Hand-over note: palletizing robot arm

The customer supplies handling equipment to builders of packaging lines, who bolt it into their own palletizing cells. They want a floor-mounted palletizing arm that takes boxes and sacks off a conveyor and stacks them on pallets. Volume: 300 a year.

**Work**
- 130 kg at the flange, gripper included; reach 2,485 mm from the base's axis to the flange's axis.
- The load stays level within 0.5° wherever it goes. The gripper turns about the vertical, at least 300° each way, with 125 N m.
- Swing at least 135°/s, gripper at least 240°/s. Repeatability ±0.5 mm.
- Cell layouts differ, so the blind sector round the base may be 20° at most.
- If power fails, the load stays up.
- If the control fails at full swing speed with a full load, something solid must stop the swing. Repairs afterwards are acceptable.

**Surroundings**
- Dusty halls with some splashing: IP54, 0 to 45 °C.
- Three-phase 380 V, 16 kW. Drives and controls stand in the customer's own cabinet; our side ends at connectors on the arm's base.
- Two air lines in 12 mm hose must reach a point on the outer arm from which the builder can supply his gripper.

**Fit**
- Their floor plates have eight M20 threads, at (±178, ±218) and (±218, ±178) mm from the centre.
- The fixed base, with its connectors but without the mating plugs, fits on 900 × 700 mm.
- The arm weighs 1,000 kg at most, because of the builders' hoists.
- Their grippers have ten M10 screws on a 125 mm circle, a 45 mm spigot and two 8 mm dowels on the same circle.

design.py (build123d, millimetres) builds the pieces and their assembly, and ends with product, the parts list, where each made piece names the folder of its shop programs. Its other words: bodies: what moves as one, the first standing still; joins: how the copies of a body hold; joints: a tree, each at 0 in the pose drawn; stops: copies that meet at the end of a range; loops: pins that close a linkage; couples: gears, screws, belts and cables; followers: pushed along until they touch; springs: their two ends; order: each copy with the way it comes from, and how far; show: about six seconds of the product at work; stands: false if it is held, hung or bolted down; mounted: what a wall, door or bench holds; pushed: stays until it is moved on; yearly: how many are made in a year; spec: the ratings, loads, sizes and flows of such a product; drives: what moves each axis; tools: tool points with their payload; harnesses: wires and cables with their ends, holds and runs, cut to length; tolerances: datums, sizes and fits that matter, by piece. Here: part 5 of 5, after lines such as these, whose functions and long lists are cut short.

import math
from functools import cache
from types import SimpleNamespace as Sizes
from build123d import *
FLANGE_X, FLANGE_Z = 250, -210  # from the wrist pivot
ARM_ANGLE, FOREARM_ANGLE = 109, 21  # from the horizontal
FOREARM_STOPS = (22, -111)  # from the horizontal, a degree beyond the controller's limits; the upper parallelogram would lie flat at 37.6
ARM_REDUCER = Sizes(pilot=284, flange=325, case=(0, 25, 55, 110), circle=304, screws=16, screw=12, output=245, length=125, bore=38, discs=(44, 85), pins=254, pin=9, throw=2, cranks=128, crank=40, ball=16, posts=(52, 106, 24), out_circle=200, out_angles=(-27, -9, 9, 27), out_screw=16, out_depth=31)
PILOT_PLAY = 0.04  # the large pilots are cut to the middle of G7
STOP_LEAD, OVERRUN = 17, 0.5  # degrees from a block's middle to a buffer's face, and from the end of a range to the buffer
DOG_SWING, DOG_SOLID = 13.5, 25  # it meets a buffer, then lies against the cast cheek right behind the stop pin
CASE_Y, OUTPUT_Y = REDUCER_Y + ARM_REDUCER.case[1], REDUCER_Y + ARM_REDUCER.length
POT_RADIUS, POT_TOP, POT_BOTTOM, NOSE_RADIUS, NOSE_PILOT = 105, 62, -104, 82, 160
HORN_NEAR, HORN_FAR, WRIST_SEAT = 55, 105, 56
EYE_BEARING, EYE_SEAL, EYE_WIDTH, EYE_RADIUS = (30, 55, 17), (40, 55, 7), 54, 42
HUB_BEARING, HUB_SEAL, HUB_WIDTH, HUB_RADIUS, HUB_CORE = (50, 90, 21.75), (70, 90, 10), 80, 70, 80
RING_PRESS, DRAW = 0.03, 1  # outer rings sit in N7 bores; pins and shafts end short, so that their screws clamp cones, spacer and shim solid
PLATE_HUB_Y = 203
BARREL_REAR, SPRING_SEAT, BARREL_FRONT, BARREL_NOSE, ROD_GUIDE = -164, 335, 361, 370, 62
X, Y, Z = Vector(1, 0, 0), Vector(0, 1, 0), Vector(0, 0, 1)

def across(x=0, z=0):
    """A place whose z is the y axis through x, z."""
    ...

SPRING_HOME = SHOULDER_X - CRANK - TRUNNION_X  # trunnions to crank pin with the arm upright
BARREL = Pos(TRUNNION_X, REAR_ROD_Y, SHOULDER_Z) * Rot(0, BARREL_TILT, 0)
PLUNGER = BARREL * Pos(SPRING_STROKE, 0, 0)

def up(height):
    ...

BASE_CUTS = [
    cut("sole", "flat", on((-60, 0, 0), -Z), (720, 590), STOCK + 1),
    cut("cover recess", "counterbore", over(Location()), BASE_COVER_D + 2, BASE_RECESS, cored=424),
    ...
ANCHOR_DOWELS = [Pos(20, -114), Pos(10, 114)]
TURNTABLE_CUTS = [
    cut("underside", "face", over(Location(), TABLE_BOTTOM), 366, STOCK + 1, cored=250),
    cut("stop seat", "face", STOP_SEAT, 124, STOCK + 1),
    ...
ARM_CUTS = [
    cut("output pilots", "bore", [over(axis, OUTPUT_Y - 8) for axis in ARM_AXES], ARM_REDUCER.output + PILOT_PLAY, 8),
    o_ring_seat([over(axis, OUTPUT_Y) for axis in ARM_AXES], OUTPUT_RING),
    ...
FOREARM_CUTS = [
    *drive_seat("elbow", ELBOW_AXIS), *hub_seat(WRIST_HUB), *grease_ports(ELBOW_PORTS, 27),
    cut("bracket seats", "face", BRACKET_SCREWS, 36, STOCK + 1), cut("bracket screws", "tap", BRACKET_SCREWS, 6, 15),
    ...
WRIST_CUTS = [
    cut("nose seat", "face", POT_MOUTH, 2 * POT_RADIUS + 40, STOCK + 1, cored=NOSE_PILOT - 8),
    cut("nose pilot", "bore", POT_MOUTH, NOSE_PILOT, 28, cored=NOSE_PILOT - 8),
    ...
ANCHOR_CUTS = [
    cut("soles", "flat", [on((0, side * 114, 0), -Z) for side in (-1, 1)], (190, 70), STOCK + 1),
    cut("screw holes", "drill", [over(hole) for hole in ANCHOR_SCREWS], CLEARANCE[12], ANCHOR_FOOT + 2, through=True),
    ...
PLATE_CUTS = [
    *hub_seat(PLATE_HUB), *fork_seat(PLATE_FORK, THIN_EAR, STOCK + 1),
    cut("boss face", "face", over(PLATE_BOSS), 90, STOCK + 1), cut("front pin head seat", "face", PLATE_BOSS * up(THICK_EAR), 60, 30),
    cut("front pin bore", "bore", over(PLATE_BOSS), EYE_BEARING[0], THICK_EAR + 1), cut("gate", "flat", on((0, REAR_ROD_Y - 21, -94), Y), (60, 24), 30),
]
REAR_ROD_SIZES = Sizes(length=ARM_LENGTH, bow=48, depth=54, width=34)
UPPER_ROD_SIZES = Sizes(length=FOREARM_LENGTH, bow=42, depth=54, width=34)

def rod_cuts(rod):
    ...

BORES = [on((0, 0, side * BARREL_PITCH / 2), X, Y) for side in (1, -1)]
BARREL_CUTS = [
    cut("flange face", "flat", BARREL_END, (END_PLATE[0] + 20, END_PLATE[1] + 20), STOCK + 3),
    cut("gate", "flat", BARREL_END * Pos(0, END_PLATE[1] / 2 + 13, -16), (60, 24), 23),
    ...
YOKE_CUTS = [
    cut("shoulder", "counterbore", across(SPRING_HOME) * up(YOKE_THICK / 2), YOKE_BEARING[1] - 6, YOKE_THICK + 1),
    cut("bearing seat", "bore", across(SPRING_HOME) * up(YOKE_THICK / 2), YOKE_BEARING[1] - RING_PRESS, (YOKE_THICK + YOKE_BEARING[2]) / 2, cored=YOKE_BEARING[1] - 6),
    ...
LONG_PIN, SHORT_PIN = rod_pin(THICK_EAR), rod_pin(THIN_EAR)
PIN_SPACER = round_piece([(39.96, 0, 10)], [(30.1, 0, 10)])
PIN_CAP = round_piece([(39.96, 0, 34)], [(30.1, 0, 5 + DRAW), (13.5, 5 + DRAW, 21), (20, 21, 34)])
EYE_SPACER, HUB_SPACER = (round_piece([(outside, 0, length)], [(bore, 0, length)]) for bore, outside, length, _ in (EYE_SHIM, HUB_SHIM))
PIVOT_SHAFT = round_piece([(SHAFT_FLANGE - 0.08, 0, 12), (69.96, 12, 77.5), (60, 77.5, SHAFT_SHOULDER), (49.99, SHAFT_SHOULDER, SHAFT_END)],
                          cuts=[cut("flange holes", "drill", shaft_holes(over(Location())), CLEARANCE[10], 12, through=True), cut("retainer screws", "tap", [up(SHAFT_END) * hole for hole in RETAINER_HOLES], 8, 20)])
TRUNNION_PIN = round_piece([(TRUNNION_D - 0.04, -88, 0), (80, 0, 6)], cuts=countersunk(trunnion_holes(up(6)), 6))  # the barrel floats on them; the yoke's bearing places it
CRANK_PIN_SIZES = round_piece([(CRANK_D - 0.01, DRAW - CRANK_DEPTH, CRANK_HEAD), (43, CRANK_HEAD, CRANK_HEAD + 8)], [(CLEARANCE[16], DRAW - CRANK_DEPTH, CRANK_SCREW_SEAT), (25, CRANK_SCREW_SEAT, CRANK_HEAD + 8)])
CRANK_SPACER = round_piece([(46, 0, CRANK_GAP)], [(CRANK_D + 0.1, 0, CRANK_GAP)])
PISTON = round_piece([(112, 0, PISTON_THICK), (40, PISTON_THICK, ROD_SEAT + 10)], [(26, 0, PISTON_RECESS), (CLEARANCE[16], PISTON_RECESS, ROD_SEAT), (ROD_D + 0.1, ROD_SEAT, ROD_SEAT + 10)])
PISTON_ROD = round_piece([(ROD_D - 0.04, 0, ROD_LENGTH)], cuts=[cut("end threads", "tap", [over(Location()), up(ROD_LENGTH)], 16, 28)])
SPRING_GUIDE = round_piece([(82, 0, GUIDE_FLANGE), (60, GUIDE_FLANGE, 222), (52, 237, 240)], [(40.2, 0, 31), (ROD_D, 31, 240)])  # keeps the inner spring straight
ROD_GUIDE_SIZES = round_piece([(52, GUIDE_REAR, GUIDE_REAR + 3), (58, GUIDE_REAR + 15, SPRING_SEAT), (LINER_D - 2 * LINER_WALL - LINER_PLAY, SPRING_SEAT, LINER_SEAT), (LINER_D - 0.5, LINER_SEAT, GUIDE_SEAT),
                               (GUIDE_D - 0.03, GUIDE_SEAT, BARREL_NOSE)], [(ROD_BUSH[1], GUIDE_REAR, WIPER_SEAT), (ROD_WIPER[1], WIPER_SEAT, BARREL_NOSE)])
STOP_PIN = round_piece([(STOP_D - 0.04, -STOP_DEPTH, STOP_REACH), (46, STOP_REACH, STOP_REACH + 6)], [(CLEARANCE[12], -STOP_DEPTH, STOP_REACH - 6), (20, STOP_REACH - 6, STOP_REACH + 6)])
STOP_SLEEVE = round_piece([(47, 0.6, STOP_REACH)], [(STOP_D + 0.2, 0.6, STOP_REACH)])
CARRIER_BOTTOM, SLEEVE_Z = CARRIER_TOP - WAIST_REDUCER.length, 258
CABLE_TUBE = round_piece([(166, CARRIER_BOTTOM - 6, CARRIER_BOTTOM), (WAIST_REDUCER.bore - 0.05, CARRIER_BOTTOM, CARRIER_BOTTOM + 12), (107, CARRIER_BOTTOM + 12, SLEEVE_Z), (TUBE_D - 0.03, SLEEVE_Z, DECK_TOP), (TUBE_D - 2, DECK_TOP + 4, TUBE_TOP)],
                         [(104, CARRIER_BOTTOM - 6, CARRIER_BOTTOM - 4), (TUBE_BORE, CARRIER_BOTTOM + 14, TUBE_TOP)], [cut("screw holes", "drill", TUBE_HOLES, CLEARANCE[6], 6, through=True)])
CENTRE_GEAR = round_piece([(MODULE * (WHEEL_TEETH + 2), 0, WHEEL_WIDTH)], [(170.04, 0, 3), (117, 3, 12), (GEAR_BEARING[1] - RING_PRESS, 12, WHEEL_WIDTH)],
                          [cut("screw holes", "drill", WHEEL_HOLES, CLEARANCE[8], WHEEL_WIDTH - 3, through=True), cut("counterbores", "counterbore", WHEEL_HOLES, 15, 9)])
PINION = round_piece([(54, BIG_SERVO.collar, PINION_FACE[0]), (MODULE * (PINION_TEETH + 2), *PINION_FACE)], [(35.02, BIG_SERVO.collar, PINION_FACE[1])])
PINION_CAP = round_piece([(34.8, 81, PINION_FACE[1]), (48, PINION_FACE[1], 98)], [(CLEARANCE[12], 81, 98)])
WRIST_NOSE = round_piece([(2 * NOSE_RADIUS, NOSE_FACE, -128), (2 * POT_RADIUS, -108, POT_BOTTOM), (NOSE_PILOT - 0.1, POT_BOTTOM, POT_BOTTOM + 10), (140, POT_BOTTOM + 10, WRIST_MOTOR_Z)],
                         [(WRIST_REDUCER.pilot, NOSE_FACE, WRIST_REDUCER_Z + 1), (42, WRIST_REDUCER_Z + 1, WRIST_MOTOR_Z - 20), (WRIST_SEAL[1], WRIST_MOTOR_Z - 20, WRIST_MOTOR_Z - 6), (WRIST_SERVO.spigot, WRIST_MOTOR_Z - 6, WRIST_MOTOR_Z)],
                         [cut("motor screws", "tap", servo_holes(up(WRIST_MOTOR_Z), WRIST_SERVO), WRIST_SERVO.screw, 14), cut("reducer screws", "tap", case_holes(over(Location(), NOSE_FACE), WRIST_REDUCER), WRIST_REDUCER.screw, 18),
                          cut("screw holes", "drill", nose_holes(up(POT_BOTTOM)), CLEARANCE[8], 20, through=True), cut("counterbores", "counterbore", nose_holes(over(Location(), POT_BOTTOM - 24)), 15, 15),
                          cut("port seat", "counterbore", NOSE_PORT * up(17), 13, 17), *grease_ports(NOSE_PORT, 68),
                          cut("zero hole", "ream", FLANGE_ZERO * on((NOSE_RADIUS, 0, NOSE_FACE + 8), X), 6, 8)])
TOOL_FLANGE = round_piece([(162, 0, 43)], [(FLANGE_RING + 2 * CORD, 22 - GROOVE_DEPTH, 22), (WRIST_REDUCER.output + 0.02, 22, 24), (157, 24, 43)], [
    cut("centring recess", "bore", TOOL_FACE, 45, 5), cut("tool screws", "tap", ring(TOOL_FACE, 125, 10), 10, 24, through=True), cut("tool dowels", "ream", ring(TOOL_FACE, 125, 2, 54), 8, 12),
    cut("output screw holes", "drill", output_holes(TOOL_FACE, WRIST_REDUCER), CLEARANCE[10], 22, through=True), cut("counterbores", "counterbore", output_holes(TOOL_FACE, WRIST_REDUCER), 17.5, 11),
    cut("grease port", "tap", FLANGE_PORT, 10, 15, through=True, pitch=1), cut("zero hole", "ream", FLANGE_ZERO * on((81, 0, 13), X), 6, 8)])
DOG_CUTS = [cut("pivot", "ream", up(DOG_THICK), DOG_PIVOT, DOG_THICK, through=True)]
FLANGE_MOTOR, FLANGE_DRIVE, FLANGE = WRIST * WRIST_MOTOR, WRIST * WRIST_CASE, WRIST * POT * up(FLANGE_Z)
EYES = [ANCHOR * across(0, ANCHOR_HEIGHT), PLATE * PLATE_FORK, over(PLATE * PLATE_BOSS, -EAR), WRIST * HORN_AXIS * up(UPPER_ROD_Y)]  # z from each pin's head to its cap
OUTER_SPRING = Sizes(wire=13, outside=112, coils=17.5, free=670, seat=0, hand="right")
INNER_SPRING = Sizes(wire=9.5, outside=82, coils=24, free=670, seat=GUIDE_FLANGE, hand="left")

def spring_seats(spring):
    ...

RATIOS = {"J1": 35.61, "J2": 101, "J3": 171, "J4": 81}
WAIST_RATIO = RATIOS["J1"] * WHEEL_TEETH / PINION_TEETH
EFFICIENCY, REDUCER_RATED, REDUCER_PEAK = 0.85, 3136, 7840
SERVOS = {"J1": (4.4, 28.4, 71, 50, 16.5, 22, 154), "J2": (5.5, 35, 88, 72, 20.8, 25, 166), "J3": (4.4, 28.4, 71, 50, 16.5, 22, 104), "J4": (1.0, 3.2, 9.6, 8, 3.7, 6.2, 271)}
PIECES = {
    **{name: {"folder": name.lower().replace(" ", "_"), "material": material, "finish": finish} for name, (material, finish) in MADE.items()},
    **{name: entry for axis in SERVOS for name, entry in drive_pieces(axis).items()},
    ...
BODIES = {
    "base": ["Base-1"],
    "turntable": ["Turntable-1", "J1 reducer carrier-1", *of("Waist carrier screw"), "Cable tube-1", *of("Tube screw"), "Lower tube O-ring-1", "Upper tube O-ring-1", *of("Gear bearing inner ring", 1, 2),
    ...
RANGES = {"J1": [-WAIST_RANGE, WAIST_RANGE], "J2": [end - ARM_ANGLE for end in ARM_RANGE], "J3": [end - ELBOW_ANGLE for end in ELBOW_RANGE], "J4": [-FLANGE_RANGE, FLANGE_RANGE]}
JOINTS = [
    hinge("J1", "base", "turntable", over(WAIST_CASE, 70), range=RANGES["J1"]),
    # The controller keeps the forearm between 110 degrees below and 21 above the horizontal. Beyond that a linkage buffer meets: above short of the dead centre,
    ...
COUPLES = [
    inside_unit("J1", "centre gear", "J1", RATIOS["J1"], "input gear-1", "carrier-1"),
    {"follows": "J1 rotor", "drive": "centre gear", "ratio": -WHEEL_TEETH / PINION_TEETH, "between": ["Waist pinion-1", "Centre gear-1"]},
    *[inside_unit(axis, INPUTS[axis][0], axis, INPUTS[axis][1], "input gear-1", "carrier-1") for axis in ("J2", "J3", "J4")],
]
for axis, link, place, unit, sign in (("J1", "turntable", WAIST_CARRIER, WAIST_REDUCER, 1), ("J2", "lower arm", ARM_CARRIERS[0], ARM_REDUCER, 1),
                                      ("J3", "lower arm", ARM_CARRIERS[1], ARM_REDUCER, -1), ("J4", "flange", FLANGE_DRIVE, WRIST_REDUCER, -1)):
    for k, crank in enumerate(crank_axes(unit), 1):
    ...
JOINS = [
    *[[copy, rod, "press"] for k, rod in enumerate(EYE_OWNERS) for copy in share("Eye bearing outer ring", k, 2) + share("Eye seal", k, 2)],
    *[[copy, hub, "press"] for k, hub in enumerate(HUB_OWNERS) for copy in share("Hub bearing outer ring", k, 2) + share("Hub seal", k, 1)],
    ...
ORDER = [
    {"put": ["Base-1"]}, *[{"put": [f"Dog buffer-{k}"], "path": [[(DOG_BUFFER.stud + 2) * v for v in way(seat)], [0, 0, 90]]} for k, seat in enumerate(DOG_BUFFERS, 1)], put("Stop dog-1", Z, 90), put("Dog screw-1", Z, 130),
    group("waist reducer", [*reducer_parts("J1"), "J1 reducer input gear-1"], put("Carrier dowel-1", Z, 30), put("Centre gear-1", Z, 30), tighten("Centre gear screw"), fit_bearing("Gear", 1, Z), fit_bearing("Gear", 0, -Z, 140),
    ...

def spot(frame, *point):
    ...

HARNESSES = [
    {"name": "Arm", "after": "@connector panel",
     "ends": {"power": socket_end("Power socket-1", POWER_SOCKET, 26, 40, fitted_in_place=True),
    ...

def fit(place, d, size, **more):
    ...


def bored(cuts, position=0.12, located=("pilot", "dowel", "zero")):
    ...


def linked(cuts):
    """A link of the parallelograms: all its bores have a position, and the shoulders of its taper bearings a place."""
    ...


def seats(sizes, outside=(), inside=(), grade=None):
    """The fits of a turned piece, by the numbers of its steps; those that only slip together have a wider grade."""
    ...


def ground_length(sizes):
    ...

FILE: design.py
FITS = {
    "Base": bored(BASE_CUTS), "Turntable": bored(TURNTABLE_CUTS), "Lower arm": bored(ARM_CUTS, 0.2), "Forearm": linked(FOREARM_CUTS), "Wrist housing": linked(WRIST_CUTS), "Rod anchor": linked(ANCHOR_CUTS),
    "Elbow plate": linked(PLATE_CUTS), "Rear rod": linked(rod_cuts(REAR_ROD_SIZES)), "Upper rod": linked(rod_cuts(UPPER_ROD_SIZES)), "Spring barrel": bored(BARREL_CUTS), "Spring yoke": bored(YOKE_CUTS),
    "Wrist nose": [*seats(WRIST_NOSE, inside=(0, 2, 3)), *seats(WRIST_NOSE, [2], grade=7)], "Tool flange": seats(TOOL_FLANGE, inside=[1]),
    "Cable tube": [fit(up(CARRIER_BOTTOM + 2), CABLE_TUBE.outside[1][0], "js6"), *seats(CABLE_TUBE, [3])], "Centre gear": seats(CENTRE_GEAR, inside=(0, 2)),
    "Waist pinion": seats(PINION, inside=[0]), "Pinion end cap": seats(PINION_CAP, [0], grade=9), "Pivot shaft": [*seats(PIVOT_SHAFT, (1, 3)), *seats(PIVOT_SHAFT, [0], grade=7)],
    "Long rod pin": seats(LONG_PIN, [1]), "Short rod pin": seats(SHORT_PIN, [1]), "Pin cap": seats(PIN_CAP, [0], [0], 7), "Pin spacer": seats(PIN_SPACER, [0], [0], 8),
    **{name: [*seats(sizes, inside=[0], grade=9), ground_length(sizes)] for name, sizes in (("Eye spacer", EYE_SPACER), ("Hub spacer", HUB_SPACER))},
    "Trunnion pin": seats(TRUNNION_PIN, [0]), "Crank pin": seats(CRANK_PIN_SIZES, [0]), "Crank spacer": seats(CRANK_SPACER, inside=[0], grade=9), "Piston rod": seats(PISTON_ROD, [0]),
    "Rod guide": [*seats(ROD_GUIDE_SIZES, [4], (0, 1)), *seats(ROD_GUIDE_SIZES, (2, 3), grade=9)], "Spring piston": seats(PISTON, (0, 1), [2], 9), "Spring guide": seats(SPRING_GUIDE, inside=(0, 1), grade=11),
    "Stop pin": seats(STOP_PIN, [0]), "Stop sleeve": seats(STOP_SLEEVE, inside=[0], grade=11), "Stop dog": bored(DOG_CUTS),
}
# The face that each link seats on, then the bores that its other centres are measured from
DATUMS = {
    **dict.fromkeys(["Rear rod", "Upper rod"], [[0, EYE_WIDTH / 2, EYE_RADIUS - 7], [0, EYE_WIDTH / 4, (EYE_BEARING[1] - RING_PRESS) / 2]]),
    "Elbow plate": [[0, PLATE_HUB_Y, HUB_RADIUS - 12], [0, PLATE_HUB_Y + 20, (HUB_BEARING[1] - RING_PRESS) / 2]],
    "Forearm": [[0, CASE_Y, ARM_REDUCER.flange / 2 - 2], [0, CASE_Y - 10, (ARM_REDUCER.pilot + PILOT_PLAY) / 2]],
    "Wrist housing": [[FLANGE_X + POT_RADIUS - 5, 0, POT_BOTTOM], [0, WRIST_SEAT / 2, HUB_SEAL[0] / 2]],
    "Rod anchor": [spot(ANCHOR_DOWELS[0], -40, 0, 0), *[spot(hole, 5, 0, 8) for hole in ANCHOR_DOWELS]],
}


def drive(axis):
    _, rated, peak, *_, speed = SERVOS[axis]
    gain = EFFICIENCY * (WAIST_RATIO if axis == "J1" else RATIOS[axis])
    return {"joint": axis, "by": [f"{axis} motor stator-1", f"{axis} motor rotor-1"], "rated": min(round(rated * gain, -1), REDUCER_RATED), "peak": min(round(peak * gain, -1), REDUCER_PEAK), "speed": speed, "brake": True}


product = {
    "name": "Four-axis palletizing robot arm, 130 kg, 2485 mm",
    "yearly": 300,
    "pieces": PIECES,
    "bodies": BODIES,
    "joins": JOINS,
    "joints": JOINTS,
    "couples": COUPLES,
    "loops": [{"between": pair, "at": list(place.position), "axis": list(Y)}
              for pair, place in ((["rear rod", "elbow plate"], EYES[1]), (["upper rod", "wrist"], EYES[3]), (["plunger", "lower arm"], PLUNGER * across(SPRING_HOME)))],
    "followers": [{"joint": "stop dog", "between": ["Stop dog-1", "Stop sleeve-1"], "pushed": True}],
    "stops": [*[{"joint": "stop dog", "at": side * DOG_SWING, "between": ["Stop dog-1", f"Dog buffer-{k}"]} for k, side in ((1, -1), (2, 1))],
              *[{"joint": axis, "at": RANGES[axis][side > 0] + side * OVERRUN, "between": [link, f"Stop buffer-{k}"]}
                for axis, link, numbers in (("J2", "Lower arm-1", (2, 1)), ("J3", "Forearm-1", (4, 3))) for side, k in zip((-1, 1), numbers)],
              *[{"joint": "wrist pivot", "at": FOREARM_ANGLE - stop, "between": [f"Linkage buffer-{k}", link]} for k, stop, link in zip((1, 2), FOREARM_STOPS, ("Upper rod-1", "Wrist housing-1"))]],
    "springs": [{"copy": f"{name} spring-{k + 1}", "from": ["plunger", list(spring_seats(spring)[k].position)], "to": ["spring barrel", list((BARREL * BORES[k] * up(SPRING_SEAT)).position)]}
                for name, spring in (("Outer", OUTER_SPRING), ("Inner", INNER_SPRING)) for k in (0, 1)],
    "drives": [drive(axis) for axis in SERVOS],
    "tools": [{"on": "Tool flange-1", "at": list(FLANGE.position), "payload_kg": 130}],
    "tolerances": {name: {"general": "ISO 2768-mK", "features": features, **({"datums": DATUMS[name]} if name in DATUMS else {})} for name, features in FITS.items()},
    "harnesses": HARNESSES,
    "order": ORDER,
    "show": [{"move": {"J1": -50, "J2": -45, "J3": -22, "J4": -50}, "seconds": 1.3}, {"move": {"J2": -15, "J3": -10}, "seconds": 0.8},
             {"move": {"J1": 55, "J2": -35, "J3": 25, "J4": 145}, "seconds": 1.4}, {"move": {"J2": -72, "J3": 18}, "seconds": 0.9},
             {"move": {"J2": -30, "J3": 5}, "seconds": 0.7}, {"move": {"J1": 0, "J2": 0, "J3": 0, "J4": 0}, "seconds": 1.1}],
    "stands": False,
    "mounted": ["Base-1"],
    "spec": {"grams": 875000, "volts": 380, "watts": 16000, "ip": 54, "celsius": [0, 45], "mates": [["Tool flange-1", "PCD 125"]], "loads": [{"joint": "J4", "newton_metres": 125}]},
}
